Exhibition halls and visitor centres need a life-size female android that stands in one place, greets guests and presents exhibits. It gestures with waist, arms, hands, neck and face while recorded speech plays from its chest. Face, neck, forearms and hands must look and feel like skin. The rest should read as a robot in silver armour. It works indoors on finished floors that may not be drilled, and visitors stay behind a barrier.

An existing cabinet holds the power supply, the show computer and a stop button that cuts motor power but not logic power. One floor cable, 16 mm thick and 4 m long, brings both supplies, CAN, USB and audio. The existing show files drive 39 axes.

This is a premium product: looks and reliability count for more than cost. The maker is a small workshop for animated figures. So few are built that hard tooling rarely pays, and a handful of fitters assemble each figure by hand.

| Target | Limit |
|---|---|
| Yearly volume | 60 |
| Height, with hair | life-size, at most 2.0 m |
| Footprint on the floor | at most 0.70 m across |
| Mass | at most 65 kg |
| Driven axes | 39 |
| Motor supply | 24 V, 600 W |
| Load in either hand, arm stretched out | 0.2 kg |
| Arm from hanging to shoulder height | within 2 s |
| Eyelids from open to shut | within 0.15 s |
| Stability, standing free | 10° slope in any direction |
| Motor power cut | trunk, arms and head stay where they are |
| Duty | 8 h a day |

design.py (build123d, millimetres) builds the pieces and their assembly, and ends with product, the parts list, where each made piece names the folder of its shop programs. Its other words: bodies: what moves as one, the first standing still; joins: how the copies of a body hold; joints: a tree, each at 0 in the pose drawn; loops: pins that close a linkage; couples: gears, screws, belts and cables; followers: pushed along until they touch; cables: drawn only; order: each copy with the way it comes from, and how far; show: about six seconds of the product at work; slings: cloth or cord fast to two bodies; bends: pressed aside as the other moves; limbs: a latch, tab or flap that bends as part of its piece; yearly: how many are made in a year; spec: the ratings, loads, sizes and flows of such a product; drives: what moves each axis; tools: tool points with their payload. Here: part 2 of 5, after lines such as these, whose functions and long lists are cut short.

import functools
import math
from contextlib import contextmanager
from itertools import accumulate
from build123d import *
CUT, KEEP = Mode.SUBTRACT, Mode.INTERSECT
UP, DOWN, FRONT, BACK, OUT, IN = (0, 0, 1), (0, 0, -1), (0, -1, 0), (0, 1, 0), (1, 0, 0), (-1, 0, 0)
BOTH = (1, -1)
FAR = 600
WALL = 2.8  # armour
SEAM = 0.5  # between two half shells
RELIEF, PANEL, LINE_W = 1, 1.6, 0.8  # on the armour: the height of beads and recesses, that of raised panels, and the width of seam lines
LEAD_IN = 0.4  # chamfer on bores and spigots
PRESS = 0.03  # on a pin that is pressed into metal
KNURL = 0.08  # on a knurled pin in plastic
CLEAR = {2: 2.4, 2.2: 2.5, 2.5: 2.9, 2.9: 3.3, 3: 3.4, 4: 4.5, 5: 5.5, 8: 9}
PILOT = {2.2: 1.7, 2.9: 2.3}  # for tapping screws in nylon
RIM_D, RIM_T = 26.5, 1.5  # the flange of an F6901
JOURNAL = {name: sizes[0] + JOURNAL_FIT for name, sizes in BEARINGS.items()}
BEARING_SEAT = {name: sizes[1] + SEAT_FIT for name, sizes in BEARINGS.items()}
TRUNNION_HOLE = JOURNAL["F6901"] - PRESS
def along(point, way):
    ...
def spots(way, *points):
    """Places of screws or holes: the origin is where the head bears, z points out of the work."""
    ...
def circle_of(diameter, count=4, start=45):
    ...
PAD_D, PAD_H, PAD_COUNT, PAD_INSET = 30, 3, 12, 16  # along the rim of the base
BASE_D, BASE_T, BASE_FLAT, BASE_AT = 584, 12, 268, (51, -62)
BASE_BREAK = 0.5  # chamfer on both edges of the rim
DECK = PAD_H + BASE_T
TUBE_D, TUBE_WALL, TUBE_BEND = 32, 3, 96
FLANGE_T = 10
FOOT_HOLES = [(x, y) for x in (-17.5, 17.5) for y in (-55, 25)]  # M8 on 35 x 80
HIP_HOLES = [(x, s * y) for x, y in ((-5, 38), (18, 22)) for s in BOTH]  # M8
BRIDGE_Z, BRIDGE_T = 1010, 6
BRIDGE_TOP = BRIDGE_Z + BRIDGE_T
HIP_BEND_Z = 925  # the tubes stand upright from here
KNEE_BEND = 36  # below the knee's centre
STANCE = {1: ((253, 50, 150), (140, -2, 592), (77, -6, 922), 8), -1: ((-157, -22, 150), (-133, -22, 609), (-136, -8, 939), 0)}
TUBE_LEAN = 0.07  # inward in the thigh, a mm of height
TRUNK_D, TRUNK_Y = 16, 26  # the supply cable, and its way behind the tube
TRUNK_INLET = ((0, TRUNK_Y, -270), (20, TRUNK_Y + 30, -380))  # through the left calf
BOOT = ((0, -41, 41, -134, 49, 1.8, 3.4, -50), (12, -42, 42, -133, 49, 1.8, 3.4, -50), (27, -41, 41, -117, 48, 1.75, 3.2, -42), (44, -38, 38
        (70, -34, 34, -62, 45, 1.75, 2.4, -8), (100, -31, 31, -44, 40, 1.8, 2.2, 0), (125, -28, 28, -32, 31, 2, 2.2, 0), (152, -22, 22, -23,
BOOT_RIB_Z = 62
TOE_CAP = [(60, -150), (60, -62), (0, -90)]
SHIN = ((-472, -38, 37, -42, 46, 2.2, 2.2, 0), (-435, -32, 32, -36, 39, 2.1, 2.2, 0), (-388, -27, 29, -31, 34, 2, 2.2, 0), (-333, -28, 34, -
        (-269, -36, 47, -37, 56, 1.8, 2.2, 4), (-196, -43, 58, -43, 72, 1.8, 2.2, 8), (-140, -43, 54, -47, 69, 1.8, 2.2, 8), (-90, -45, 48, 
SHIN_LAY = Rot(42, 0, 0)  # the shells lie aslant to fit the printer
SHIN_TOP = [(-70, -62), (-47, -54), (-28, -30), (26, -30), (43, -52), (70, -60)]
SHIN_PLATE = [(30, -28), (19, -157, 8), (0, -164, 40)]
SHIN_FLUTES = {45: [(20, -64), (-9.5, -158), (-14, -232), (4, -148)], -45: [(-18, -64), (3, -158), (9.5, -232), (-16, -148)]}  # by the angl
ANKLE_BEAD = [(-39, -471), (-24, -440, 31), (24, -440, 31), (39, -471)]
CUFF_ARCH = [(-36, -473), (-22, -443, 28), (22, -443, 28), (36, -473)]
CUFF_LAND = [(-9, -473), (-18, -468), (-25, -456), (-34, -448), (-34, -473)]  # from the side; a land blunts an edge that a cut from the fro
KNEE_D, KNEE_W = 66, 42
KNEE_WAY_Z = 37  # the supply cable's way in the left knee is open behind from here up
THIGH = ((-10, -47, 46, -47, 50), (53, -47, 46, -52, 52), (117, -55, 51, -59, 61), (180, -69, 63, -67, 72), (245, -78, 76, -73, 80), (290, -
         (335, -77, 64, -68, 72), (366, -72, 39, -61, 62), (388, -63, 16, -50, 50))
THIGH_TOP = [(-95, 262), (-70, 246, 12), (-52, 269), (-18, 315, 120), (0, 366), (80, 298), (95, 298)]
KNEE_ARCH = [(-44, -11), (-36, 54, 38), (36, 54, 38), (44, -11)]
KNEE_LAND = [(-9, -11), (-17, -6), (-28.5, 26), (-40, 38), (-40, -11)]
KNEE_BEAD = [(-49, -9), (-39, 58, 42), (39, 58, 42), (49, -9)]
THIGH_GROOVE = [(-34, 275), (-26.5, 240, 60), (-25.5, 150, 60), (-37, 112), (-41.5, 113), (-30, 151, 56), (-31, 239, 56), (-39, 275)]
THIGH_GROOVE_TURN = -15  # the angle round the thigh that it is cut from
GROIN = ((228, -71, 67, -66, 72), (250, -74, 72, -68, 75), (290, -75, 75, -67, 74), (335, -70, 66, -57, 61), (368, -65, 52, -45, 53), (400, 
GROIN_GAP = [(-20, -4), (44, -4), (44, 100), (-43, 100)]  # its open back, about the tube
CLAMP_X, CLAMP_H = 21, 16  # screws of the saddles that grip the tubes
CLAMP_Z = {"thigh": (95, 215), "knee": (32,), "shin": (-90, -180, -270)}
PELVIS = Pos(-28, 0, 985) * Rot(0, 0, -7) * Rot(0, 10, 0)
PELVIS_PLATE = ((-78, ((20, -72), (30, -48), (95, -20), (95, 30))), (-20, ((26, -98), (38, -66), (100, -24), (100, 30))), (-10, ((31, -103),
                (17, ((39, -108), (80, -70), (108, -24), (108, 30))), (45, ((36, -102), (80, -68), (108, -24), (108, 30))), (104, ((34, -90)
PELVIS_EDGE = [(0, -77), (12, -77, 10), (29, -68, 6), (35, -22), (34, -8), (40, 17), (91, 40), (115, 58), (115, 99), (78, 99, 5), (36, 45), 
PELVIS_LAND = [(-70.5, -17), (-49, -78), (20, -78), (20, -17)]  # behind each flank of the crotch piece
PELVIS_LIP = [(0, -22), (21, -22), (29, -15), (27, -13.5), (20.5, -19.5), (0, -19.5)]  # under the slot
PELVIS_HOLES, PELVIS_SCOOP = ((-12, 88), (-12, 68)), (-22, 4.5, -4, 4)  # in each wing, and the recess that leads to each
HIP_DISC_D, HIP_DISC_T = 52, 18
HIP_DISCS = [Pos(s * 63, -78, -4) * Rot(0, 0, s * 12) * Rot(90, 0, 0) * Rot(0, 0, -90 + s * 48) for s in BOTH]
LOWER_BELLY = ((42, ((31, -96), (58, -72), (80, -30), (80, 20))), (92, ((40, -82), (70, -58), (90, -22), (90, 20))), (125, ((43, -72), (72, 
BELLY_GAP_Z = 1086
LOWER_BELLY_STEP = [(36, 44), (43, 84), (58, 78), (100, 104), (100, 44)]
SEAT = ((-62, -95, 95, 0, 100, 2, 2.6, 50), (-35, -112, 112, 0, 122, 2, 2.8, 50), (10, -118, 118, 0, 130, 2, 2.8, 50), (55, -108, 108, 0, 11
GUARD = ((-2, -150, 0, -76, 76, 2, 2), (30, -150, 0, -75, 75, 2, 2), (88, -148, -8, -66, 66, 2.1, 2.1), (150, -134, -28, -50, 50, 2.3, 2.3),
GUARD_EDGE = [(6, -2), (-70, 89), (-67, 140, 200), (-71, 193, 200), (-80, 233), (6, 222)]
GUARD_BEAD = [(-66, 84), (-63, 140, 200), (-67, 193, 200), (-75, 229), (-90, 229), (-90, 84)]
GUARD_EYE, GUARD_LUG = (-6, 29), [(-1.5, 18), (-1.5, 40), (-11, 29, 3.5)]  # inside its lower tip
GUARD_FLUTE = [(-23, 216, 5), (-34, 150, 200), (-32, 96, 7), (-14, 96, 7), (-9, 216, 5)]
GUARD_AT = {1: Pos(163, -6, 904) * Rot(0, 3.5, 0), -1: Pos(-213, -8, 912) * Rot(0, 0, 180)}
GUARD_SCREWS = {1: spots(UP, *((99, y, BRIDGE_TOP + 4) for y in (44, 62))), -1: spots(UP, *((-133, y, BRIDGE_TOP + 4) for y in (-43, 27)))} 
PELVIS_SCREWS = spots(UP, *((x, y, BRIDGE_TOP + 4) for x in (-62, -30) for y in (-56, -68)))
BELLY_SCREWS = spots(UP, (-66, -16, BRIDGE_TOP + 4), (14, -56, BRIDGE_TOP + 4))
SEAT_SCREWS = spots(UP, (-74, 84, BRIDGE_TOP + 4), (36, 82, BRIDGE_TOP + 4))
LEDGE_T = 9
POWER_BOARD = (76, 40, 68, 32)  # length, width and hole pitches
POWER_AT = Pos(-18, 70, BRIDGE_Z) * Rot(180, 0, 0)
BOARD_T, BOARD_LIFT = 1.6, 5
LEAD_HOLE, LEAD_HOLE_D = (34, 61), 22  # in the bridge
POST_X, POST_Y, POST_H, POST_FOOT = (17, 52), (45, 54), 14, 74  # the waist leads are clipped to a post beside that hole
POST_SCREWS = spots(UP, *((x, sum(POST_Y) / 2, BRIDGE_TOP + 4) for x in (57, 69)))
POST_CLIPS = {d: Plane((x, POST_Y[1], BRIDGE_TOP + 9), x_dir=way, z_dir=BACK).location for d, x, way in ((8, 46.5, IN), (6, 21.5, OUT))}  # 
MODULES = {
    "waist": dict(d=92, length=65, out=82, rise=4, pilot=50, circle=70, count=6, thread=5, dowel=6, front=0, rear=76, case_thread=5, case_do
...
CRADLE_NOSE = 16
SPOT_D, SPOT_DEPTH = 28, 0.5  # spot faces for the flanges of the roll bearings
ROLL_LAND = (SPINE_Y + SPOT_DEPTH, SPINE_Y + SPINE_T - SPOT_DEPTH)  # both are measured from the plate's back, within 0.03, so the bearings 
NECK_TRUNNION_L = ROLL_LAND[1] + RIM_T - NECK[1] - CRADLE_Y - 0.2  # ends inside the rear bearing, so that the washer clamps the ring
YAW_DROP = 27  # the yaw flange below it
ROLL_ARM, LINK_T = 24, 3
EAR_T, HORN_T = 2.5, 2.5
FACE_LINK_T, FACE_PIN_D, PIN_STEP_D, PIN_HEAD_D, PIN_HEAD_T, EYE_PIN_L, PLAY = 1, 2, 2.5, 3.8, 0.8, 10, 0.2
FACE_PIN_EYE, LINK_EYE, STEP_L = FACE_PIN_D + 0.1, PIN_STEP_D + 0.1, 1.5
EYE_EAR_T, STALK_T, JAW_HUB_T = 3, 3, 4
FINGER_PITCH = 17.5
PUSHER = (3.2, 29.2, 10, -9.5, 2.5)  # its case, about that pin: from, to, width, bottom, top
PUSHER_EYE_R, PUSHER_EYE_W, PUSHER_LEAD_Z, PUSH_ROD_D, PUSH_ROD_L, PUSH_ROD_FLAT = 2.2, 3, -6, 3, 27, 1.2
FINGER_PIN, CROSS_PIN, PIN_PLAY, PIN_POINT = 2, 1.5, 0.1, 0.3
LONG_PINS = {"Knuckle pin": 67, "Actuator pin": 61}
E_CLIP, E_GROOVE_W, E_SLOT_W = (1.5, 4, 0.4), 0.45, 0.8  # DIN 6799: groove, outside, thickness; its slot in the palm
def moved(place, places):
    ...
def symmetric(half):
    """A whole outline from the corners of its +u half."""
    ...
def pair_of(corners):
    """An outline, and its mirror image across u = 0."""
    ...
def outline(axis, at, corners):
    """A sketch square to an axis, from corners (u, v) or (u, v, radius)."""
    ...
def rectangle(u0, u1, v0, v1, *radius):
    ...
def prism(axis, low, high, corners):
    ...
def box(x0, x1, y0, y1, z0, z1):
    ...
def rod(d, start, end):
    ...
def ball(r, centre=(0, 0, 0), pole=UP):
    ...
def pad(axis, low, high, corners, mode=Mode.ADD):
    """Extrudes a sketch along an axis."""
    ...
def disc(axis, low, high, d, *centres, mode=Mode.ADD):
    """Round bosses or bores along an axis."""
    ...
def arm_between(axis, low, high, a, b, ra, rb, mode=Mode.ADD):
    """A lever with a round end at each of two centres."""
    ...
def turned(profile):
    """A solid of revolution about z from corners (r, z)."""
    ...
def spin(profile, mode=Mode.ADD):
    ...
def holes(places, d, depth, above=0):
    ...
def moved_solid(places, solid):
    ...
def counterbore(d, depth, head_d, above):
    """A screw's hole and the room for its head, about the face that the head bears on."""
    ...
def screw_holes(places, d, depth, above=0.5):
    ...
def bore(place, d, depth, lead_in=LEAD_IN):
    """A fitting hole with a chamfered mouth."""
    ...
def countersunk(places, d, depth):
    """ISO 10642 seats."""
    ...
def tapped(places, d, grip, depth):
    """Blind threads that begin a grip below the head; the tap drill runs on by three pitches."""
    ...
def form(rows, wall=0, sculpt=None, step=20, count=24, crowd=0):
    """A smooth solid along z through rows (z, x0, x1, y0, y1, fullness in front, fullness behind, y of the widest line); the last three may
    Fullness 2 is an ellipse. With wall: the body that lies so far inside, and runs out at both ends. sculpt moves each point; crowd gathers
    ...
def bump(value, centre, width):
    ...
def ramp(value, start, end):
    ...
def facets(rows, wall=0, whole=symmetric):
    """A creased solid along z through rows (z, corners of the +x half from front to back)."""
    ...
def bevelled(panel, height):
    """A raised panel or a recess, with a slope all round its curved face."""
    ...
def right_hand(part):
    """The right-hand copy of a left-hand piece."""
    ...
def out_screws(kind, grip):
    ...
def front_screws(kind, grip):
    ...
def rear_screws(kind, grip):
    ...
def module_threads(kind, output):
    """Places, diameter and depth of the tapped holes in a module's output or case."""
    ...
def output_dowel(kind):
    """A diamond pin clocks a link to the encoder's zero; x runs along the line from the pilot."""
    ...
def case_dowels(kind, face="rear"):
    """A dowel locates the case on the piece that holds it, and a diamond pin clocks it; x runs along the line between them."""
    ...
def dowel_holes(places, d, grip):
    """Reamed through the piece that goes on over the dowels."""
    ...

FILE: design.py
def dowel_seats(places, d):
    """Blind reamed holes that end in the drill's point."""
    depth = DOWEL_L[d] / 2 + 1
    add(moved_solid(places, turned([(0, 0), (d / 2, 0), (d / 2, -depth), (0, -depth - 0.3 * d)])), mode=CUT)


def module_sockets(kind, exits=(OUT, OUT)):
    """x is the way that each plug's lead leaves."""
    m = MODULES[kind]
    return [Plane((0, m["d"] / 2, SOCKET_AT * m["length"] + k * SOCKET_PITCH), x_dir=way, z_dir=BACK).location for k, way in enumerate(exits)]


def make_module_case(kind):
    m = MODULES[kind]
    r, length = m["d"] / 2, m["length"]
    grooves = [c for z in (-0.3 * length, -0.42 * length, -0.78 * length) for c in ((r, z + 0.5), (r - 0.5, z + 0.5), (r - 0.5, z - 0.5), (r, z - 0.5))]
    with BuildPart() as case:
        spin([(0, -length / 3), (m["out"] / 2 + 0.05, -length / 3), (m["out"] / 2 + 0.05, 0), (r - 0.4, 0), (r, -0.4), *grooves, (r, 0.6 - length), (r - 0.6, -length), (0, -length)])
        holes(*module_threads(kind, False))
        dowel_seats(case_dowels(kind) + case_dowels(kind, "front"), m["case_dowel"])
        if kind != "wrist":
            add(moved_solid(module_sockets(kind), box(-SOCKET_W / 2, SOCKET_W / 2, -SOCKET_W / 2, SOCKET_W / 2, -SOCKET_DEPTH, 1)), mode=CUT)
    return case.part


def make_bus_plug():
    half = (SOCKET_W + PRESS) / 2
    with BuildPart() as plug:
        pad("z", 0.2 - SOCKET_DEPTH, 0, rectangle(-half, half, -half, half))
        chamfer(plug.faces().sort_by(Axis.Z)[0].edges(), LEAD_IN)
        pad("y", -PLUG_BOOT_W / 2, PLUG_BOOT_W / 2, [(-PLUG_BOOT_W / 2, 0), (PLUG_BOOT_L, 0), (PLUG_BOOT_L, PLUG_BOOT_H, 1), (-PLUG_BOOT_W / 2, PLUG_BOOT_H, 3)])
    return plug.part


def make_module_output(kind):
    m = MODULES[kind]
    r, spigot, top = m["out"] / 2, (m["pilot"] - 0.03) / 2, m["rise"] + SPIGOT
    with BuildPart() as output:
        spin([(0, 0.05 - m["length"] / 3), (r, 0.05 - m["length"] / 3), (r, m["rise"]), (spigot, m["rise"]), (spigot, top - 0.4), (spigot - 0.4, top), (0, top)])
        holes(*module_threads(kind, True))
        dowel_seats(output_dowel(kind), m["dowel"])
    return output.part


def on_output(kind, place, grip, through=False):
    """The pilot, dowel and screw holes of a piece that sits on a module's output."""
    m = MODULES[kind]
    bore(place * along((0, 0, m["rise"]), DOWN), m["pilot"], grip if through else SPIGOT + 0.5)
    screw_holes(moved(place, out_screws(kind, grip)), m["thread"], grip)
    dowel_holes(moved(place, output_dowel(kind)), m["dowel"], grip)


def on_case(kind, place, grip, face="rear", seats=screw_holes):
    """The dowel and screw holes of the piece that holds a module's case."""
    m = MODULES[kind]
    seats(moved(place, (rear_screws if face == "rear" else front_screws)(kind, grip)), m["case_thread"], grip)
    dowel_holes(moved(place, case_dowels(kind, face)), m["case_dowel"], grip)


def strut_eye(z):
    add(rod(18, (-3, 0, z), (3, 0, z)))
    add([ball(5.6, (0, 0, z), OUT)], mode=CUT)
    add([Solid.make_cone(4.4, 6.5, 2, Plane((s * 2, 0, z), z_dir=(s, 0, 0))) for s in BOTH], mode=CUT)


def make_strut_case():
    """Tilt actuator: motor and self-locking screw in line, hanging from its upper ball."""
    with BuildPart() as case:
        spin([(0, -8), (4, -8), (4, -14), (STRUT_D / 2 - 1, -16), (STRUT_D / 2, -17), (STRUT_D / 2, -75), (11, -79), (11, -STRUT_CASE), (5.05, -STRUT_CASE), (5.05, -70), (0, -70)])
        strut_eye(0)
    return case.part


def make_strut_rod():
    with BuildPart() as ram:
        spin([(0, 8), (4, 8), (4, 14), (3.5, 14), (3.5, 48), (5, 50), (5, 135), (0, 135)])
        pad("z", 44, 50, circle_of(12.5, 6))
        strut_eye(0)
    return ram.part


def make_strut_ball():
    with BuildPart() as joint:
        Sphere(5.55)
        disc("z", -STRUT_EYE, STRUT_EYE, 7.4)
        disc("z", -STRUT_EYE, STRUT_EYE, 5.1, mode=CUT)
    return joint.part


def servo_screws(s):
    mid = s["axis"] - s["case"] / 2
    return spots(UP, *((mid + u * s["pitch"] / 2, y, EAR_T) for u in BOTH for y in sorted({-s["across"] / 2, s["across"] / 2})))


def servo_window(s, place, depth, above=0):
    add(box(s["axis"] - s["case"] - 0.25, s["axis"] + 0.25, -s["width"] / 2 - 0.25, s["width"] / 2 + 0.25, -depth, above).moved(place), mode=CUT)


def make_servo_case(s):
    mid, top = s["axis"] - s["case"] / 2, s["up"] + s["collar"]
    with BuildPart() as case:
        pad("z", -s["down"], s["up"], rectangle(s["axis"] - s["case"], s["axis"], -s["width"] / 2, s["width"] / 2, 0.8))
        pad("z", 0, EAR_T, rectangle(mid - s["ears"] / 2, mid + s["ears"] / 2, -s["width"] / 2, s["width"] / 2, 1))
        disc("z", s["up"], top, s["boss"])
        disc("z", s["up"], top, s["boss"] / 2, (-0.6 * s["boss"], 0))
        disc("z", top - 5, top, s["spline"] + 0.1, mode=CUT)
        screw_holes(servo_screws(s), s["screw"], EAR_T)
    return case.part


def make_servo_output(s):
    """Spline, horn and the horn's screw."""
    top = s["up"] + s["collar"]
    with BuildPart() as output:
        disc("z", top - 4.95, top + 0.5, s["spline"])
        disc("z", top + 0.5, s["top"], s["spline"] + 2.4)
        arm_between("z", s["top"] - HORN_T, s["top"], (0, 0), (s["reach"][-1], 0), s["spline"] / 2 + 0.8, 2.3)
        disc("z", s["top"], s["top"] + 1, 3.6)
        disc("z", s["top"] - HORN_T, s["top"], FACE_PIN_D, *((r, 0) for r in s["reach"]), mode=CUT)
    return output.part


def make_pusher_case():
    """Finger actuator: coreless motor, 50:1 gear, screw and potentiometer. The origin is its rear eye, in line with the rod."""
    rear, front, width, bottom, top = PUSHER
    with BuildPart() as case:
        pad("x", rear, front, [(-width / 2, bottom, 2), (width / 2, bottom, 2), (width / 2, top, 3.5), (-width / 2, top, 3.5)])
        arm_between("y", -PUSHER_EYE_W / 2, PUSHER_EYE_W / 2, (0, 0), (rear, 0), PUSHER_EYE_R, PUSHER_EYE_R)
        disc("y", -width, width, FINGER_PIN + PIN_PLAY, mode=CUT)
        disc("x", rear + 3, front, PUSH_ROD_D + PIN_PLAY, mode=CUT)
    return case.part


def make_pusher_rod():
    with BuildPart() as ram:
        disc("x", -PUSH_ROD_L, -PUSH_ROD_D, PUSH_ROD_D)
        arm_between("y", -PUSH_ROD_FLAT / 2, PUSH_ROD_FLAT / 2, (-PUSH_ROD_D, 0), (0, 0), 1.3, 1.8)
        disc("y", -PUSH_ROD_D, PUSH_ROD_D, CROSS_PIN + PIN_PLAY, mode=CUT)
    return ram.part


def make_speaker():
    r = SPEAKER_D / 2
    with BuildPart() as speaker:
        spin([(0, -14), (12.5, -14), (12.5, -6), (19.5, -6), (22, 0), (r, 0), (r, 2), (22, 2), (20.5, 2.8), (19, 1.5), (8, -2.5), (5, -0.5), (0, 0.3)])
    return speaker.part


def make_chest_camera():
    with BuildPart() as camera:
        pad("z", 0, CAMERA_T, rectangle(-CAMERA_W / 2, CAMERA_W / 2, -CAMERA_H / 2, CAMERA_H / 2, 2))
        disc("z", CAMERA_T, LENS_L, 9, (0, LENS_UP))
        disc("z", CAMERA_T, 9, 6, (0, -LENS_UP))
    return camera.part


def make_fan():
    with BuildPart() as fan:
        pad("z", 0, FAN_T, rectangle(-FAN / 2, FAN / 2, -FAN / 2, FAN / 2, 3))
        disc("z", 0, FAN_T, FAN - 2.6, mode=CUT)
        disc("z", 0, FAN_T, 3.5, *circle_of(FAN_PITCH * math.sqrt(2)), mode=CUT)
        disc("z", 0, FAN_T - 1, 21)
        add([box(9, 19.2, -1, 1, 0, 2).moved(Rot(0, 0, 120 * k)) for k in range(3)])
        add([box(9, 17.5, -4, 4, -0.4, 0.4).moved(Rot(0, 0, 360 * k / 7) * Pos(0, 0, 5.8) * Rot(35, 0, 0)) for k in range(7)])
    return fan.part


# ================================================================ pins, links and boards
def pin_profile(d, length, head_d, head_t):
    """From the tip to the head, for a hole of d."""
    r = (d + PRESS) / 2
    lead = min(d / 6, 1)
    return [(r - lead / 2, -length), (r, lead - length), (r, 0), (head_d / 2, 0), (head_d / 2, head_t)]


def stepped_pin(d, length, step_d, step_length):
    """A tip, a thicker step and a head. The part that is pressed into plastic is knurled; the other is the pivot."""
    tip = -length - step_length
    return [(d / 2 - 0.15, tip), (d / 2, tip + 0.3), (d / 2, -step_length), (step_d / 2, -step_length), (step_d / 2, 0), (PIN_HEAD_D / 2, 0), (PIN_HEAD_D / 2, PIN_HEAD_T)]


PINS = {"Neck trunnion": pin_profile(TRUNNION_HOLE, NECK_TRUNNION_L, 19, 2), "Link pin": pin_profile(3, CRADLE_T + LINK_T + 0.7, 5.5, 1),
        "Face pin": stepped_pin(FACE_PIN_D + KNURL, HORN_T, PIN_STEP_D, STEP_L), "Jaw pin": stepped_pin(FACE_PIN_D + KNURL, JAW_HUB_T, PIN_STEP_D, STEP_L),
        "Eye pin": stepped_pin(FACE_PIN_D, EYE_PIN_L - EYE_EAR_T, PIN_STEP_D - 0.03, EYE_EAR_T)}


def make_headed_pin(name):
    with BuildPart() as pin:
        spin([(0, PINS[name][0][1]), *PINS[name], (0, PINS[name][-1][1])])
        if name == "Neck trunnion":
            tapped(spots(DOWN, (0, 0, -NECK_TRUNNION_L)), 5, 0, 11)
    return pin.part


def trunnion_ends():
    """The bearing's journal and the spigot that slides into the cross, each from its tip to the collar."""
    ends = ((JOURNAL["F6901"] / 2, TRUNNION_GAP, 1), (TRUNNION_D / 2 - 0.01, 0, -1))
    return [[(r - LEAD_IN, z + s * TRUNNION_END), (r, z + s * (TRUNNION_END - LEAD_IN)), (r, z), (TRUNNION_COLLAR / 2, z)] for r, z, s in ends]


def make_trunnion():
    """A screw through it clamps the bearing's inner ring on its collar, and the collar on the cross."""
    journal, spigot = trunnion_ends()
    with BuildPart() as trunnion:
        spin([(CLEAR[5] / 2, journal[0][1]), *journal, *spigot[::-1], (CLEAR[5] / 2, spigot[0][1])])
    return trunnion.part


def make_horn_screw():
    """A link runs on its shoulder."""
    with BuildPart() as screw:
        profile = stepped_pin(FACE_PIN_D, HORN_T, PIN_STEP_D, STEP_L)
        spin([(0, profile[0][1]), *profile, (0, profile[-1][1])])
        add(box(-3, 3, -0.25, 0.25, 0.3, 1), mode=CUT)
    return screw.part


def make_link(length, thickness, eye, shank, bores):
    """A flat link from the origin along x."""
    with BuildPart() as link:
        pad("z", 0, thickness, rectangle(0, length, -shank / 2, shank / 2))
        disc("z", 0, thickness, eye, (0, 0), (length, 0))
        add([rod(d, (x, 0, 0), (x, 0, thickness)) for x, d in zip((0, length), bores)], mode=CUT)
    return link.part


def make_board(board):
    with BuildPart() as pcb:
        pad("z", 0, BOARD_T, rectangle(-board[0] / 2, board[0] / 2, -board[1] / 2, board[1] / 2, 2))
        holes(board_screws(board), 3.2, BOARD_LIFT + BOARD_T)
    return pcb.part


def long_pin_profile(name):
    """About its middle; chamfered, so that it finds the ribs and links that it is pushed through."""
    r, end = FINGER_PIN / 2, LONG_PINS[name] / 2
    return [(r - PIN_POINT, end), (r, end - PIN_POINT), (r, PIN_POINT - end), (r - PIN_POINT, -end)]


def make_long_pin(name):
    """The groove for its clip lies in the middle of a rib, where the pin isn't bent."""
    profile = long_pin_profile(name)
    with BuildPart() as pin:
        spin([(0, profile[0][1]), *profile, (0, profile[-1][1])])
        spin(rectangle(E_CLIP[0] / 2, FINGER_PIN, FINGER_PITCH - E_GROOVE_W / 2, FINGER_PITCH + E_GROOVE_W / 2), CUT)
    return pin.part


def make_e_clip():
    """Its mouth opens toward -x."""
    groove, outside, thickness = E_CLIP
    with BuildPart() as clip:
        spin(rectangle(groove / 2, outside / 2, 0, thickness))
        pad("z", 0, thickness, [(0, 0.43 * groove), (-groove / 2, 0.43 * groove), (-outside / 2, groove), (-outside / 2, -groove), (-groove / 2, -0.43 * groove), (0, -0.43 * groove)], CUT)
    return clip.part


def make_lock_nut():
    with BuildPart() as nut:
        pad("z", 0, 4.7, circle_of(9.24, 6, 0))
        spin([(0, 0), (4, 0), (4.7, 0.5), (4.7, 4.2), (4, 4.7), (0, 4.7)], KEEP)
        spin([(0, 4.7), (3.75, 4.7), (3.75, 5.6), (3.2, 6.2), (0, 6.2)])
        disc("z", 0, 6.2, 5, mode=CUT)
    return nut.part


# ================================================================ base and legs
def leg_frames(side):
    """Boot, shin and thigh: z runs up the limb, y points back."""
    ankle, knee, hip = (Vector(p) for p in STANCE[side][:3])
    limb = lambda up, turn: Plane(knee, x_dir=Vector(BACK).cross(up), z_dir=up).location * Rot(0, 0, side * turn)
    return Pos(ankle.X, ankle.Y, DECK), limb(knee - ankle, 0), limb(hip - knee, STANCE[side][3])


def tube_corners(side):
    """Where the straights of a leg tube meet, from the foot flange to the hip flange."""
    boot, shin, thigh = leg_frames(side)
    knee = (shin * Pos(0, 0, -KNEE_BEND)).position
    lean = (thigh * Pos(-side * TUBE_LEAN * 300, 0, 300)).position - knee
    hip = knee + lean * ((HIP_BEND_Z - knee.Z) / lean.Z)
    return [boot.position + Vector(0, 0, FLANGE_T), Vector(STANCE[side][0]), knee, hip, Vector(hip.X, hip.Y, BRIDGE_Z - FLANGE_T)]


def tube_in(side, limb, z):
    """A place on the tube's axis at a height of the shin (1) or thigh (2), as the left-hand shells see it."""
    frame = leg_frames(side)[limb].inverse()
    a, b = ((frame * Pos(p)).position for p in tube_corners(side)[limb:limb + 2])
    a, b = (Vector(side * p.X, p.Y, p.Z) for p in (a, b))
    return Plane(a + (b - a) * ((z - a.Z) / (b.Z - a.Z)), x_dir=Vector(BACK).cross(b - a), z_dir=b - a).location


def foot_screws(side):
    return spots(DOWN, *((STANCE[side][0][0] + x, STANCE[side][0][1] + y, PAD_H) for x, y in FOOT_HOLES))


def hip_screws(side):
    top = tube_corners(side)[-1]
    return spots(UP, *((top.X + x, top.Y + y, BRIDGE_TOP) for x, y in HIP_HOLES))


def board_screws(board):
    return spots(UP, *((u * board[2] / 2, v * board[3] / 2, BOARD_LIFT + BOARD_T) for u in BOTH for v in BOTH))


def make_base_plate():
    with BuildPart() as plate:
        disc("z", PAD_H, DECK, BASE_D, BASE_AT)
        add(box(-FAR, FAR, BASE_AT[1] + BASE_FLAT, FAR, 0, FAR), mode=CUT)
        chamfer([e for f in plate.faces().filter_by(Axis.Z) for e in f.edges()], BASE_BREAK)
        countersunk(foot_screws(1) + foot_screws(-1), 8, BASE_T)
    return plate.part


def make_flange(corners, pattern):
    with BuildPart() as flange:
        pad("z", 0, FLANGE_T, corners)
        disc("z", 0, FLANGE_T, 8, *pattern, mode=CUT)
        disc("z", 0, FLANGE_T, 16, mode=CUT)  # vents the tube
    return flange.part


def make_foot_flange():
    return make_flange(rectangle(-26, 26, -64, 34, 9), FOOT_HOLES)


def make_hip_flange():
    return make_flange([(-23, -14, 9), (-13, -48, 8), (3, -48, 8), (27, -27, 9), (27, 27, 9), (3, 48, 8), (-13, 48, 8), (-23, 14, 9)], HIP_HOLES)


def make_leg_tube(side):
    corners = tube_corners(side)
    with BuildPart() as tube:
        with BuildLine() as path:
            FilletPolyline(*corners, radius=TUBE_BEND)
        with BuildSketch(Plane(corners[0])):
            Circle(TUBE_D / 2)
            Circle(TUBE_D / 2 - TUBE_WALL, mode=CUT)
        sweep(path=path.line)
    return tube.part


def make_pelvis_bridge():
    with BuildPart() as bridge:
        pad("z", BRIDGE_Z, BRIDGE_TOP, [(-146, -46, 8), (-132, -58, 8), (-80, -58, 8), (-72, -75, 6), (-20, -75, 6), (0, -63, 8), (58, -59, 8), (83, -34, 8), (83, -1, 4), (105, -1, 4), (105, 69, 6),
                                        (52, 70, 8), (44, 91, 8), (-82, 94, 8), (-88, 52, 8), (-132, 44, 8), (-146, 30, 8)])
        screw_holes(hip_screws(1) + hip_screws(-1), 8, BRIDGE_T)
        on_case("waist", WAIST_MODULE_AT, BRIDGE_T)
        holes(PELVIS_SCREWS + BELLY_SCREWS + SEAT_SCREWS + POST_SCREWS + GUARD_SCREWS[1] + GUARD_SCREWS[-1], 4, 20)
        holes(moved(POWER_AT, board_screws(POWER_BOARD)), 3, 20)
        disc("z", BRIDGE_Z, BRIDGE_TOP, LEAD_HOLE_D, LEAD_HOLE, mode=CUT)
    return bridge.part


def make_lead_post():
    with BuildPart() as post:
        pad("y", *POST_Y, [(x, BRIDGE_TOP + z, *r) for x, z, *r in ((POST_X[0], 0), (POST_FOOT, 0), (POST_FOOT, 4), (POST_X[1], 4, 1), (POST_X[1], POST_H, 2), (POST_X[0], POST_H, 2))])
        disc("z", BRIDGE_TOP, BRIDGE_TOP + 2, LEAD_HOLE_D + 5, LEAD_HOLE, mode=CUT)  # clears the grommet
        screw_holes(POST_SCREWS, 4, 4)
        holes(POST_CLIPS.values(), PILOT[2.9], POST_Y[1] - POST_Y[0])
    return post.part


def clamp_screws(side, limb, name):
    return [tube_in(side, limb, z) * s for z in CLAMP_Z[name] for s in spots(BACK, (CLAMP_X, 5, 0), (-CLAMP_X, 5, 0))]


def saddles(side, limb, name, half, inside):
    """Ribs that grip the leg tube when the screws draw the front (-1) and rear (1) shells together."""
    seats, screws = [tube_in(side, limb, z) for z in CLAMP_Z[name]], clamp_screws(side, limb, name)
    reach = 100 if name == "shin" else CLAMP_X + 5
    add([box(-reach, reach, half * SEAM / 2, half * 100, -CLAMP_H / 2, CLAMP_H / 2).moved(s) & inside for s in seats])
    bore = rod(TUBE_D, (0, 0, 12), (0, 0, -12))
    if side > 0 and half > 0:
        bore += box(-9, 9, 0, TRUNK_Y + 9, -12, 12)  # the trunk cable's way
    hole = rod(PILOT[2.9], (0, 0, 0), (0, 0, -15)) if half < 0 else counterbore(2.9, 6, 6.4, 100)
    add([*moved_solid(seats, bore), *moved_solid(screws, hole)], mode=CUT)


def sided(part, side):
    return part if side > 0 else right_hand(part)


def half_of(half):
    return box(-FAR, FAR, half * SEAM / 2, half * FAR, -FAR, FAR)


def below(edge):
    """All that lies under a line across the front view."""
    return prism("y", -200, 200, [(edge[0][0], -FAR), *edge, (edge[-1][0], -FAR)])


@functools.cache
def thigh_wall(half):
    with BuildPart() as shell:
        add(form(THIGH))
        if half < 0:
            add(prism("y", -100, -4, KNEE_BEAD) & form(THIGH, -RELIEF))
        add(form(THIGH, WALL), mode=CUT)
        add(half_of(half), mode=KEEP)
        add(below(THIGH_TOP), mode=KEEP)
        if half < 0:
            pad("y", 0, -100, KNEE_ARCH, CUT)
            pad("x", -60, 60, KNEE_LAND, CUT)
            add(prism("y", -100, -8, THIGH_GROOVE).moved(Rot(0, 0, THIGH_GROOVE_TURN)), mode=CUT)
    return shell.part


def make_thigh_shell(side, half):
    wall = thigh_wall(half)
    with BuildPart() as shell:
        add(wall)
        saddles(side, 2, "thigh", half, form(THIGH, WALL / 2))
    return sided(shell.part, side)

def make_groin_insert(side):
    """Stands on the thigh's upper saddle and closes the hip; the tube passes its open back."""
    seat, world = tube_in(side, 2, CLAMP_Z["thigh"][-1]), leg_frames(side)[2].inverse()
    under = (world * Pos(0, 0, BRIDGE_Z - FLANGE_T - 1)).position
    up = Plane(world).z_dir
    with BuildPart() as insert:
        add(form(GROIN))
        add(form(GROIN, 2), mode=CUT)
        add(box(-CLAMP_X, CLAMP_X, -100, -30, 10, 30).moved(seat) & form(GROIN, 1))
        add(box(-CLAMP_X, CLAMP_X, -50, -30, CLAMP_H / 2, 26).moved(seat))
        add(prism("z", 0, 300, GROIN_GAP).moved(seat), mode=CUT)
        split(bisect_by=Plane((side * under.X, under.Y, under.Z), z_dir=(side * up.X, up.Y, up.Z)), keep=Keep.BOTTOM)
    return sided(insert.part, side)


def shin_ridges(x, y, z):
    """The raised band down the shin bone, and the two creases that run into it."""
    band = 2.5 * ramp(abs(x), 17 + z / 60, 9 + z / 60) * ramp(z, -400, -250)
    hollow = 2 * bump(abs(x), 34 + z / 14, 7) * ramp(z, -290, -200)
    return x, y + (hollow - band) * ramp(y, 0, -12), z


def shin_form(wall=0):
    return form(SHIN, wall, shin_ridges, 22, 40, 0.4)


@functools.cache
def shin_wall(half):
    """What the left and the right shell have in common."""
    with BuildPart() as shell:
        add(shin_form())
        if half < 0:
            add([bevelled(prism("y", -100, -4, symmetric(SHIN_PLATE)) & shin_form(-PANEL), PANEL), prism("y", -100, -4, ANKLE_BEAD) & shin_form(-RELIEF)])
            add([bevelled(prism("y", -100, -4, corners).moved(Rot(0, 0, angle)) - shin_form(RELIEF), RELIEF) for angle, corners in SHIN_FLUTES.items()], mode=CUT)
        add(shin_form(WALL), mode=CUT)
        add(half_of(half), mode=KEEP)
        add(below(SHIN_TOP if half < 0 else [(-70, -62), (-47, -54), (0, -72, 60), (43, -52), (70, -60)]), mode=KEEP)
        if half < 0:
            pad("y", 0, -100, CUFF_ARCH, CUT)
            pad("x", -60, 60, CUFF_LAND, CUT)
            add(prism("x", -40, 40, [(-70, -84), (-49, -80), (-39.5, -31), (-70, -31)]) & shin_form(WALL / 2))
            pad("x", -60, 60, [(-70, -76), (-60, -76), (-50, -68, 14), (-42, -29), (-70, -29)], CUT)  # the flat of the kneecap
    return shell.part


@functools.cache
def make_shin_shell(side, half):
    if side < 0 and half < 0:
        return right_hand(make_shin_shell(1, half))
    wall = shin_wall(half)
    with BuildPart() as shell:
        add(wall)
        saddles(side, 1, "shin", half, shin_form(WALL / 2))
        if side > 0 and half > 0:
            add(rod(TRUNK_D + 9, TRUNK_INLET[0], TRUNK_INLET[1]), mode=CUT)
    with BuildPart() as laid:
        add(shell.part.moved(SHIN_LAY))
    return sided(laid.part, side)


def make_knee_core(side, half):
    seat = tube_in(side, 2, 0)
    with BuildPart() as core:
        pad("x", -KNEE_W / 2, KNEE_W / 2, [(-20, -44, 8), (-KNEE_D / 2 - 3, -24, 20), (-KNEE_D / 2 - 3, 40, 30), (-20, 66, 6), (30, 66, 6), (KNEE_D / 2 + 7, 36, 20), (KNEE_D / 2 + 7, -24, 20), (26, -44, 8)])
        chamfer([e for f in core.faces().filter_by(Axis.X) for e in f.edges()], 3)
        disc("x", -KNEE_W / 2 - 3, KNEE_W / 2 + 3, 40, (0, 0))
        add([box(-3, 3, -50, -KNEE_D / 2 - 1.5, -30, 60).moved(Pos(x, 0, 0)) for x in (-8, 8)], mode=CUT)
        add(rod(TUBE_D + 12, (0, 0, -70), (0, 0, 80)).moved(seat) & box(-FAR, FAR, -FAR, FAR, -42, 64))
        add(half_of(half).moved(seat), mode=KEEP)
        add([rod(TUBE_D + 3, (0, 0, -15), (0, 0, 80)).moved(seat), rod(TUBE_D + 5, (0, 0, -60), (0, 0, -14)).moved(seat)], mode=CUT)
        saddles(side, 2, "knee", half, box(-40, 40, -24, 24, 0, 60))
        if side > 0 and half > 0:
            add(box(-9, 9, 0, TRUNK_Y + 9, -80, 80).moved(seat) + box(-11, 14, 0, TRUNK_Y + 14, -80, -8).moved(seat), mode=CUT)
            add(box(-9, 9, 0, KNEE_D, KNEE_WAY_Z, 80).moved(seat), mode=CUT)
    return sided(core.part, side)


BOOT_SCREWS = spots(IN, (-5, -CLAMP_X - 1, BOOT_RIB_Z), (-5, CLAMP_X + 1, BOOT_RIB_Z))


@functools.cache
def boot_wall():
    with BuildPart() as boot:
        add(form(BOOT, step=12))
        add(bevelled(prism("z", 3, 60, symmetric(TOE_CAP)) & form(BOOT, -RELIEF, step=12), RELIEF))
        add(form(BOOT, 2.4, step=12), mode=CUT)
        add(box(-FAR, FAR, -CLAMP_X - 6, CLAMP_X + 6, BOOT_RIB_Z - 6, BOOT_RIB_Z + 6) & form(BOOT, 1.2, step=12))
    return boot.part


def make_boot_half(half):
    """Both boots are alike, and part along the ridge of the instep."""
    wall = boot_wall()
    with BuildPart() as boot:
        add(wall)
        add(box(half * SEAM / 2, half * FAR, -FAR, FAR, -1, 148), mode=KEEP)
        disc("z", 30, 90, TUBE_D, mode=CUT)
        if half > 0:
            holes(BOOT_SCREWS, PILOT[2.9], 15)
        else:
            screw_holes(BOOT_SCREWS, 2.9, 6)
            holes(BOOT_SCREWS, 6.4, 0, 60)
    return boot.part


# ================================================================ pelvis
def ledge(corners, screws, inside):
    """A foot that a cover stands on the bridge with."""
    add(prism("z", BRIDGE_TOP, BRIDGE_TOP + LEDGE_T, corners) & inside)
    screw_holes(screws, 4, 4)
    holes(screws, 8.4, 0, LEDGE_T)


def disc_screw(place):
    return place * Pos(0, 0, -3) * Rot(180, 0, 0)


def make_pelvis_plate():
    with BuildPart() as plate:
        add(facets(PELVIS_PLATE))
        add(prism("y", -150, -80, symmetric(PELVIS_LIP)) & facets(PELVIS_PLATE, -PANEL))
        add([prism("x", -120, 120, rectangle(*PELVIS_SCOOP, 3.9)).moved(Pos(0, y, z)) - facets(PELVIS_PLATE, PANEL) for y, z in PELVIS_HOLES], mode=CUT)
        add(facets(PELVIS_PLATE, WALL), mode=CUT)
        pad("y", -150, 8, symmetric(PELVIS_EDGE), KEEP)
        add(box(-60, 60, -44, 20, -90, 10), mode=CUT)
        pad("x", -60, 60, PELVIS_LAND, CUT)
        pad("y", -150, -85, rectangle(-25, 25, -19, -12, 3), CUT)
        for side, place in zip(BOTH, HIP_DISCS):
            add(box(side * 29, side * 38, -110, -79, -9, 6) & facets(PELVIS_PLATE, WALL / 2))
            add(rod(HIP_DISC_D + 1, (0, 0, 0), (0, 0, 40)).moved(place), mode=CUT)
            add([rod(HIP_DISC_D + 1.6, (0, 0, -3), (0, 0, 0)).moved(place)])
            screw_holes([disc_screw(place)], 2.9, 3)
            add([rod(4, (side * 95, y, z), (side * 120, y, z)) for y, z in PELVIS_HOLES], mode=CUT)
    with BuildPart() as fitted:
        add(plate.part.moved(PELVIS))
        ledge(rectangle(-70, -22, -120, -50), PELVIS_SCREWS, facets(PELVIS_PLATE, WALL / 2).moved(PELVIS))
    return fitted.part


def make_hip_disc():
    r = HIP_DISC_D / 2
    with BuildPart() as cap:
        spin([(0, 0), (5, 0), (5, HIP_DISC_T - 3), (r - 2.5, HIP_DISC_T - 3), (r - 2.5, 0), (r, 0), (r, HIP_DISC_T - 3), (r - 2, HIP_DISC_T - 3), (r - 2.5, HIP_DISC_T), (0, HIP_DISC_T)])
        pad("z", HIP_DISC_T - 1, HIP_DISC_T, rectangle(6, 19, -2, 2, 1), CUT)
        disc("z", 0, 9, PILOT[2.9], mode=CUT)
    return cap.part


def make_lower_abdomen():
    with BuildPart() as cover:
        add(facets(LOWER_BELLY).moved(PELVIS * Pos(8, 0, 0)))
        add(facets(LOWER_BELLY, 2.4).moved(PELVIS * Pos(8, 0, 0)), mode=CUT)
        add([(prism("y", -110, 10, corners) - facets(LOWER_BELLY, RELIEF)).moved(PELVIS * Pos(8, 0, 0)) for corners in pair_of(LOWER_BELLY_STEP)], mode=CUT)
        add(box(-FAR, FAR, -FAR, -8, BRIDGE_TOP + 10, BELLY_GAP_Z), mode=KEEP)
        for screw, corners in zip(BELLY_SCREWS, (rectangle(-110, -58, -23, -9), rectangle(7, 21, -100, -49))):
            add(prism("z", BRIDGE_TOP, BRIDGE_TOP + 40, corners) & facets(((10, LOWER_BELLY[0][1]), *LOWER_BELLY), 1.2).moved(PELVIS * Pos(8, 0, 0)))
        screw_holes(BELLY_SCREWS, 4, 4)
        holes(BELLY_SCREWS, 9, 0, 50)
    return cover.part


def cleft(x, y, z):
    return x, y - 8 * bump(x, 0, 22) * ramp(y, 60, 90) * ramp(z, 60, -20), z


def make_seat_cover():
    with BuildPart() as cover:
        add(form(SEAT, 0, cleft, count=36).moved(PELVIS))
        add(form(SEAT, WALL, cleft, count=36).moved(PELVIS), mode=CUT)
        add(box(-FAR, FAR, 72, FAR, 0, BELLY_GAP_Z), mode=KEEP)
        for screw in SEAT_SCREWS:
            x, y, _ = screw.position
            ledge(rectangle(x - 7, x + 7, y - 6, 150), [screw], form(SEAT, WALL / 2, cleft, count=36).moved(PELVIS))
        holes(SEAT_SCREWS, 9, 0, 80)
    return cover.part


@functools.cache
def guard_wall():
    with BuildPart() as guard:
        add(form(GUARD))
        add(prism("y", -100, 100, GUARD_BEAD) & form(GUARD, -RELIEF))
        add(form(GUARD, WALL), mode=CUT)
        add([bevelled(prism("x", -80, 10, corners) - form(GUARD, RELIEF), RELIEF) for corners in pair_of(GUARD_FLUTE)], mode=CUT)
        pad("y", -100, 100, GUARD_EDGE, KEEP)
        pad("y", -2, 2, GUARD_LUG)
        disc("y", -2, 2, 3, GUARD_EYE, mode=CUT)
    return guard.part


def make_hip_guard(side):
    wall, place, x = guard_wall(), GUARD_AT[side], GUARD_SCREWS[side][0].position.X
    with BuildPart() as guard:
        add(wall.moved(place))
        ys = [s.position.Y for s in GUARD_SCREWS[side]]
        add(box(x - 7, x + 7, ys[0], ys[1] + 7, BRIDGE_Z - SEAM, BRIDGE_TOP), mode=CUT)  # clears the bridge
        pad("z", BRIDGE_TOP, BRIDGE_TOP + LEDGE_T, rectangle(x - 6, x + 6, ys[0] - 7, ys[1] + 7, 4))
        ledge(rectangle(x - side * 6, x + side * 90, min(ys[0] - 7, 0), ys[1] + 7), GUARD_SCREWS[side], form(GUARD, WALL / 2).moved(place))
    return guard.part


# ================================================================ waist
FLANGE_AT = Pos(0, 0, -WAIST_DROP - MODULES["waist"]["rise"])
STRUT_BOLTS = spots(OUT, (STRUT_X + STRUT_EYE, STRUT_Y, STRUT_LOW - WAIST_Z))


def across(places):
    """The same places on the other side of the middle plane."""
    return [Plane((-p.position.X, p.position.Y, p.position.Z), z_dir=(-(w := Plane(p).z_dir).X, w.Y, w.Z)).location for p in places]


def both_sides(places):
    return places + across(places)


def make_waist_yoke():
    """Sits on the yaw module; its origin is the middle of the cross."""
    low, lug = -WAIST_DROP, STRUT_X - STRUT_EYE - WASHER_T
    with BuildPart() as yoke:
        pad("z", low, low + YOKE_T, symmetric([(lug, STRUT_Y - 8), (lug, STRUT_Y + 8), (44, 14, 20), (26, 44, 14)]))
        add([box(-FORK_W / 2, FORK_W / 2, s * FORK_IN, s * FORK_OUT, low, FORK_TIP) for s in BOTH])
        add([box(s * (lug - 12), s * lug, STRUT_Y - 8, STRUT_Y + 8, low, STRUT_LOW - WAIST_Z + 7) for s in BOTH])
        for s in BOTH:
            bore(along((0, s * FORK_OUT, 0), (0, s, 0)), BEARING_SEAT["F6901"], FORK_OUT)
        on_output("waist", FLANGE_AT, YOKE_T)
        holes(moved(Pos(0, 0, -WAIST_Z), BELLY_UPPER_SCREWS), 4, 12)
        holes(both_sides(STRUT_BOLTS), 5, 2 * STRUT_EYE + WASHER_T + 12)
    return yoke.part


CROSS_FACES = [along(Vector(way) * CROSS / 2, way) for way in (FRONT, BACK, OUT, IN)]


def make_waist_cross():
    r = TRUNNION_D / 2
    with BuildPart() as cross:
        pad("z", -CROSS_T / 2, CROSS_T / 2, rectangle(-CROSS / 2, CROSS / 2, -CROSS / 2, CROSS / 2, 10))
        add(moved_solid(CROSS_FACES, turned([(0, 0), (r + LEAD_IN, 0), (r, -LEAD_IN), (r, -CROSS_BORE_DEPTH), (0, -CROSS_BORE_DEPTH - 0.6 * r)])), mode=CUT)
        for face in CROSS_FACES[::2]:
            holes([face], 5, CROSS)
    return cross.part


def make_chest_yoke():
    floor = CHEST_FLOOR - WAIST_Z
    with BuildPart() as yoke:
        pad("z", floor, floor + CHEST_FLOOR_T, rectangle(-SIDE_X, SIDE_X, -18, 18))
        add([box(s * FORK_IN, s * FORK_OUT, -FORK_W / 2, FORK_W / 2, -FORK_TIP, floor) for s in BOTH])
        for s in BOTH:
            bore(along((s * FORK_OUT, 0, 0), (s, 0, 0)), BEARING_SEAT["F6901"], FORK_OUT)
        tapped(moved(Pos(0, 0, -WAIST_Z), both_sides(FLOOR_SCREWS)), 5, SIDE_T, 12)
        dowel_seats(moved(Pos(0, 0, -WAIST_Z), both_sides(FLOOR_DOWEL)), FRAME_DOWEL)
        tapped(MIDRIFF_SCREWS, 3, 3, 8)
        tapped(moved(Pos(0, 0, -WAIST_Z), FLOOR_CLIPS.values()), 3, 0, 8)
    return yoke.part


def make_upper_abdomen():
    floor = WAIST_Z - WAIST_DROP + YOKE_T
    with BuildPart() as cover:
        add(facets(BELLY))
        add(prism("y", -100, -50, symmetric(BELLY_FRAME)) & facets(BELLY, -2 * PANEL))
        add([box(s * 68, s * 100, -100, 100, z, z + 2 * LINE_W) - facets(BELLY, RELIEF) for s in BOTH for z in BELLY_LAMES], mode=CUT)
        add(facets(BELLY, 2.4), mode=CUT)
        for s in BOTH:
            pad("y", -100, -22, [(s * x, z) for x, z in ((35, 1170), (48, 1128), (66, 1128), (80, 1150), (80, 1170))], CUT)  # the push rods show here
            pad("x", s * STRUT_X, s * 100, BELLY_LAND, CUT)
            add(box(s * 36, s * 100, -12, 2, floor, floor + 4) & facets(BELLY, 1.2))
        add(prism("y", -100, -50, symmetric([(23, 1130, 2), (16, 1150, 3)])) - facets(BELLY, 1), mode=CUT)
        add([prism("y", -100, -40, corners) - facets(BELLY, RELIEF) for corners in pair_of(BELLY_DART)], mode=CUT)
        pad("y", -100, -50, rectangle(-9, 9, 1157, 1170, 3), CUT)
        pad("y", 20, 100, symmetric([(40, 1146), (62, 1170)]), CUT)
        screw_holes(BELLY_UPPER_SCREWS, 4, 4)
        disc("x", -100, 100, 11, (STRUT_Y, STRUT_LOW), mode=CUT)  # reaches the actuators' bolts
        pad("x", -100, 100, rectangle(-14, 14, WAIST_Z - 14, WAIST_Z + 40, 12), CUT)  # and the pitch bearings
    return cover.part


# ================================================================ chest
PITCH_MODULE_AT = Plane((SIDE_X, 0, SHOULDER_Z), x_dir=UP, z_dir=OUT).location
ROLL_DRIVE_AT = Plane((0, SPINE_Y + 4, SPINE_BAR_Z), x_dir=OUT, z_dir=FRONT).location
ROLL_SEAT = (MODULES["small"]["d"] + 0.2, SPINE_T - 4)  # diameter and depth


def make_side_plate():
    """Left and right are alike."""
    with BuildPart() as plate:
        pad("x", SIDE_X, SIDE_OUT, SIDE_PLATE)
        pad("x", SIDE_X, SIDE_OUT, SIDE_WINDOW, CUT)
        disc("x", SIDE_X, SIDE_OUT, MODULES["shoulder"]["out"] + 1, (0, SHOULDER_Z), mode=CUT)
        on_case("shoulder", PITCH_MODULE_AT, SIDE_T, "front")
        dowel_holes(FLOOR_DOWEL + SPINE_DOWEL, FRAME_DOWEL, SIDE_T)
        screw_holes(FLOOR_SCREWS + SPINE_SCREWS + spots(OUT, (SIDE_OUT, STRUT_Y, STRUT_HIGH)), 5, SIDE_T)
        holes(BREAST_SCREWS + BAND_SCREWS + BACK_SCREWS + RIB_SCREWS, 4, 20)
        holes([*COLLAR_SCREWS, *FLANK_SCREWS, SIDE_CLIP], 3, 20)
        tapped(BAFFLE_SCREWS, 3, 3, 8)
    return plate.part


def make_spine():
    """Shoulder beam, neck post and board carrier in one plate."""
    bar, back = SPINE_BAR_Z, SPINE_Y + SPINE_T
    with BuildPart() as spine:
        pad("y", SPINE_Y, back, symmetric([(40, FAN_Z - 36, 6), (40, bar - 20, 8), (SIDE_X, bar - 20), (SIDE_X, bar + 20), (13, bar + 24, 12), (13, NECK[2] - 30, 30), (16.5, NECK[2] - 12, 30), (16.5, NECK[2] + 16.5, 16)]))
        for land, way in zip(ROLL_LAND, (FRONT, BACK)):
            holes(spots(way, (0, land, NECK[2])), SPOT_D, 0, SPOT_DEPTH)
            bore(along((0, land, NECK[2]), way), BEARING_SEAT["F6901"], SPINE_T)
        disc("y", SPINE_Y, back, MODULES["small"]["out"] + 1, (0, bar), mode=CUT)
        bore(along((0, back, bar), BACK), *ROLL_SEAT)
        disc("y", SPINE_Y, back, FAN - 3, (0, FAN_Z), mode=CUT)
        on_case("small", ROLL_DRIVE_AT, 4, "front")
        dowel_seats(both_sides(SPINE_DOWEL), FRAME_DOWEL)
        holes(FAN_SCREWS + FORMER_SCREWS + [SPINE_CLIP] + moved(CONTROLLER_AT, board_screws(CONTROLLER)), 3, 30)
        tapped(both_sides(SPINE_SCREWS), 5, SIDE_T, 12)
    return spine.part


def bust(x, y, z):
    """The flat breastbone panel between the rounded breasts and the ridges under the collar."""
    a, front = abs(x), ramp(y, -45, -70)
    panel = 26 + 26 * ramp(z, 1425, 1360)
    rise = 13 * bump(a, 76, 34) * bump(z, 1374, 27) + 9 * bump(a, 62, 34) * bump(z, 1436, 16) - 5 * bump(a, 70, 40) * bump(z, 1412, 9)
    return x, y - rise * ramp(a, panel - 3, panel + 16) * front, z


def breast_form(wall=0):
    return form(BREAST, wall, bust, 7, 56, 0.45)


def tabs(screws, to_y, inside, half=6):
    """Flat tabs that lie on the side plates, each with a web out to a cover's wall."""
    places = [(s, y, z, math.copysign(1, to_y - y)) for s in BOTH for _, y, z in (screw.position for screw in screws)]
    add([box(s * SIDE_OUT, s * (SIDE_OUT + TAB_T), y - 6 * way, to_y, z - half, z + half) + (box(s * SIDE_OUT, s * 150, to_y - 3 * way, to_y, z - half, z + half) & inside) for s, y, z, way in places])
    screw_holes(both_sides(screws), 4, TAB_T)


def make_breastplate():
    with BuildPart() as plate:
        add(breast_form())
        add(bevelled(prism("y", -200, -60, symmetric(BREAST_PANEL)) & breast_form(-PANEL), PANEL))
        add(breast_form(WALL), mode=CUT)
        add(box(-FAR, FAR, -FAR, BREAST_REAR, BREAST_HEM, 1500), mode=KEEP)
        pad("y", -200, 0, [(-140, 1200), *BREAST_TOP, (140, 1200)], KEEP)
        pad("y", -200, -80, symmetric([(93.5, 1280), (93.5, 1328, 36), (60.3, 1365.5, 50), (0, 1368.5)]), CUT)
        tabs(BREAST_SCREWS, -52, breast_form(WALL / 2))
    return plate.part


def make_grille():
    face = lambda back: Face(Wire([Edge.make_three_point_arc((-96, back - 109, 1270), (0, back - 131, 1270), (96, back - 109, 1270)), Edge.make_line((96, back - 109, 1270), (-96, back - 109, 1270))]))
    flat, high = (CELL_W - CELL_WEB) / 2 - 0.7, (CELL_H - CELL_WEB) / 2
    cell = [(-flat, -high), (flat, -high), (flat + 2.2, 0), (flat, high), (-flat, high), (-flat - 2.2, 0)]
    centres = [(i * CELL_W, CELL_Z + (j + i % 2 / 2) * CELL_H) for i in range(-8, 9) for j in range(-5, 6)]
    field = Solid.extrude(Face(outline("y", -140, symmetric(GRILLE_EDGE)).outer_wire().offset_2d(-CELL_WEB)), (0, 40, 0))
    posts = [s.position for s in GRILLE_SCREWS]
    opened = lambda x, z: field.is_inside((x, -120, z)) and all(math.dist((x, z), (p.X, p.Z)) > 8 for p in posts)
    with BuildPart() as grille:
        extrude(face(0), 110, UP)
        extrude(face(2.5), 110, UP, mode=CUT)
        add(box(-FAR, FAR, -111, 0, 0, 1500) - Solid.extrude(face(0), (0, 0, 110)), mode=CUT)
        pad("y", -150, -90, symmetric(GRILLE_EDGE), KEEP)
        add([rod(7, (p.X, BAFFLE_Y, p.Z), (p.X, -140, p.Z)) - (box(-FAR, FAR, -150, -108, 0, 1500) - Solid.extrude(face(1), (0, 0, 110))) for p in posts])
        holes(GRILLE_SCREWS, PILOT[2.9], 14.5)
        add([prism("y", -140, -100, [(x + u, z + v) for u, v in cell]) & field for x, z in centres if opened(x, z)], mode=CUT)
    return grille.part


def make_baffle():
    """Its pedestal holds the camera up to the grille, in a rim that centres the lens on its cell."""
    round_camera = lambda gap, low: prism("z", low, 2, rectangle(-CAMERA_W / 2 - gap, CAMERA_W / 2 + gap, -CAMERA_H / 2 - gap, CAMERA_H / 2 + gap, 2 + gap)).moved(CAMERA_AT)
    with BuildPart() as baffle:
        pad("y", BAFFLE_Y, BAFFLE_Y + 3, symmetric([(50, 1278, 10), (93, 1299, 4), (93, 1334, 4), (80, 1342, 4), (80, 1372, 6)]))
        for s in BOTH:
            pad("z", 1314, 1371, [(s * x, y) for x, y in ((77, BAFFLE_Y), (80, BAFFLE_Y), (80, BAFFLE_FOOT_Y - 3), (SIDE_OUT, BAFFLE_FOOT_Y - 3), (SIDE_OUT, BAFFLE_FOOT_Y), (77, BAFFLE_FOOT_Y))])
        disc("y", BAFFLE_Y, BAFFLE_Y + 3, SPEAKER_D - 5.5, (SPEAKER_X, SPEAKER_Z), (-SPEAKER_X, SPEAKER_Z), mode=CUT)
        add(round_camera(2, CAMERA_AT.position.Y - BAFFLE_Y))
        add(round_camera(0.2, 0), mode=CUT)
        disc("y", CAMERA_AT.position.Y, BAFFLE_Y + 3, 11, (0, SPEAKER_Z), mode=CUT)  # passes the camera's plug
        screw_holes(both_sides(BAFFLE_SCREWS), 3, 3)
        screw_holes(GRILLE_SCREWS, 2.9, 3)
    return baffle.part


def make_chest_band():
    with BuildPart() as band:
        add(facets(BAND))
        add(prism("y", -200, -60, symmetric(BAND_BEAD)) & facets(BAND, -RELIEF))
        add(prism("x", -200, 200, [*BAND_SEAM, *((y + 2 * LINE_W, z) for y, z in BAND_SEAM[::-1])]) - facets(BAND, RELIEF), mode=CUT)
        add(facets(BAND, 4), mode=CUT)
        pad("y", -200, -52, symmetric(BAND_EDGE), KEEP)
        pad("x", -200, 200, BAND_LAND, CUT)
        tabs(BAND_SCREWS, -57, facets(BAND, 2), 6.5)  # the two on each side run into one
    return band.part


def make_rib_trim():
    with BuildPart() as trim:
        add(facets(RIB))
        add(prism("y", -200, -48, symmetric(RIB_WING)) & facets(RIB, -PANEL))
        add(facets(RIB, WALL), mode=CUT)
        pad("y", -200, 40, symmetric(RIB_EDGE), KEEP)
        add(moved_solid(both_sides(RIB_SCREWS), rod(9, (0, 0, -1), (0, 0, SIDE_OUT - RIB_X))))
        screw_holes(both_sides(RIB_SCREWS), 4, RIB_X - SIDE_OUT)
        disc("y", -100, -50, 4, (-92, 1216), (92, 1216), mode=CUT)
        disc("y", -100, -50, 2, *((s * x, z) for s in BOTH for x, z in ((69, 1220), (73, 1220), (71, 1216))), mode=CUT)
    return trim.part


def make_midriff_cover():
    """Closes the waist behind the rib trim; its lower part is set back behind the abdomen's top edge."""
    floor = CHEST_FLOOR - WAIST_Z
    with BuildPart() as cover:
        pad("x", -44, 44, [(-55, 2), (-53, 37, 10), (-72, floor + 9, 10), (-72, 94), (-69.6, 94), (-69.6, floor + 13), (-21, floor + 13), (-21, floor + 14), (-18, floor + 14), (-18, floor),
                           (-21, floor), (-21, floor + 10), (-69, floor + 10), (-50.6, 38, 12), (-52.6, 2)])
        for x in (-MIDRIFF_RIB_W, 0):
            for low, high in (MIDRIFF_RIB_Z, MIDRIFF_RIB_Z[::-1]):
                pad("y", -72 - RELIEF, -70.5, [(x, low - 1), (x + MIDRIFF_RIB_W, high - 1), (x + MIDRIFF_RIB_W, high + 1), (x, low + 1)])
        screw_holes(MIDRIFF_SCREWS, 3, 3)
        holes(MIDRIFF_SCREWS, 6.4, 0, 60)
    return cover.part

def make_flank_cover():
    """Wraps the side plate's edge and the tilt actuator between band and rib trim; left and right are alike."""
    out, inner = SIDE_OUT + FLANK_T, FLANK_FRONT + FLANK_T
    with BuildPart() as cover:
        pad("z", -FLANK_H / 2, FLANK_H / 2, [(STRUT_X, FLANK_FRONT), (out, FLANK_FRONT, 16 + FLANK_T), (out, 0), (SIDE_OUT, 0), (SIDE_OUT, inner, 16), (STRUT_X, inner)])
        pad("x", 0, 100, rectangle(-100, -4, -FLANK_H / 2, FLANK_H / 2, 10), KEEP)
        screw_holes(moved(Pos(0, 0, -FLANK_Z), FLANK_SCREWS), 3, FLANK_T)
    return cover.part


def make_back_cover():
    with BuildPart() as cover:
        add(form(BACK_COVER, count=32))
        pad("y", 54, 54 + WALL, symmetric(BACK_WING))
        add(form(BACK_COVER, WALL, count=32), mode=CUT)
        add(box(-FAR, FAR, 54, FAR, 0, 1458), mode=KEEP)
        add([prism("y", 70, 120, rectangle(-24, 24, z - 2, z + 2, 1.9)) for z in range(FAN_Z - 24, FAN_Z + 25, 8)], mode=CUT)
        tabs(BACK_SCREWS, 58, form(BACK_COVER, WALL / 2, count=32))
    return cover.part


def throat(x, y, z):
    """Collar bones, and the notch between them."""
    return x + (z - NECK[2]) * math.tan(math.radians(NECK_POSE[0])) * ramp(z, FORMER_Z[1], NECK_FORM[-2][0]), y + (3 * bump(x, 0, 12) * bump(z, 1458, 10) - 2 * bump(abs(x), 36, 22) * bump(z, 1456, 7)) * (y < 0), z


def neck_form(wall=0):
    return form(NECK_FORM, wall, throat, 9, 36, 0.3)


@functools.cache
def make_collar_plate(side):
    if side < 0:
        return right_hand(make_collar_plate(1))
    with BuildPart() as collar:
        add(facets(COLLAR, whole=list))
        add(neck_form(-0.7), mode=CUT)
        add(prism("y", -70, -20, [(66, 1465, 1), (103, 1465, 1), (103, 1475, 1), (72, 1487, 1)]) - facets(COLLAR, 0, list).moved(Pos(0, 6, 0)), mode=CUT)
        add(box(SIDE_X - 0.3, SIDE_OUT, -30, 30, 1450, 1470.3), mode=CUT)
        screw_holes(COLLAR_SCREWS, 3, 5)
        add(moved_solid(COLLAR_SCREWS, prism("z", 0, 30, rectangle(-8, 8, -8, 8, 3)) & rod(6.6, (0, 0, 0), (0, 0, 30))), mode=CUT)
    return collar.part


# ================================================================ neck
YAW_MODULE_AT = Pos(0, 0, -YAW_DROP - MODULES["small"]["rise"])
NOD_MODULE_AT = Plane((MODULES["small"]["length"] / 2, 0, 0), x_dir=UP, z_dir=OUT).location
ROLL_LINK_L = NECK[2] - SPINE_BAR_Z
NOD_FACE = MODULES["small"]["length"] / 2 + MODULES["small"]["rise"]
HEAD_CLIP = Plane((NOD_FACE, *HEAD_CLIP_AT), x_dir=(0, -2, -1), z_dir=IN).location


def make_neck_cradle():
    """Hangs on the roll trunnion and carries the yaw module."""
    shelf, ring = -YAW_DROP - MODULES["small"]["rise"] - MODULES["small"]["length"], ROLL_LAND[0] - RIM_T - NECK[1]
    with BuildPart() as cradle:
        pad("y", CRADLE_Y, CRADLE_Y + CRADLE_T, symmetric([(13, shelf - 5), (13, -7, 8.5), (ROLL_ARM + 4.5, -4.5, 4), (ROLL_ARM + 4.5, 4.5, 4), (6, 11, 8)]))
        add(box(-13, 13, -13, CRADLE_Y, shelf - 5, shelf))
        disc("y", CRADLE_Y, ring, CRADLE_NOSE)  # bears on the inner ring
        chamfer(cradle.edges().sort_by(Axis.Y)[-1], LEAD_IN)
        bore(along((0, ring, 0), BACK), TRUNNION_HOLE, ring - CRADLE_Y)
        disc("y", CRADLE_Y, CRADLE_Y + CRADLE_T, 3, (-ROLL_ARM, 0), (ROLL_ARM, 0), mode=CUT)
        on_case("small", YAW_MODULE_AT, 5)
    return cradle.part


CRANK_T = SPINE_Y + 4 - MODULES["small"]["rise"] - NECK[1] - CRADLE_Y
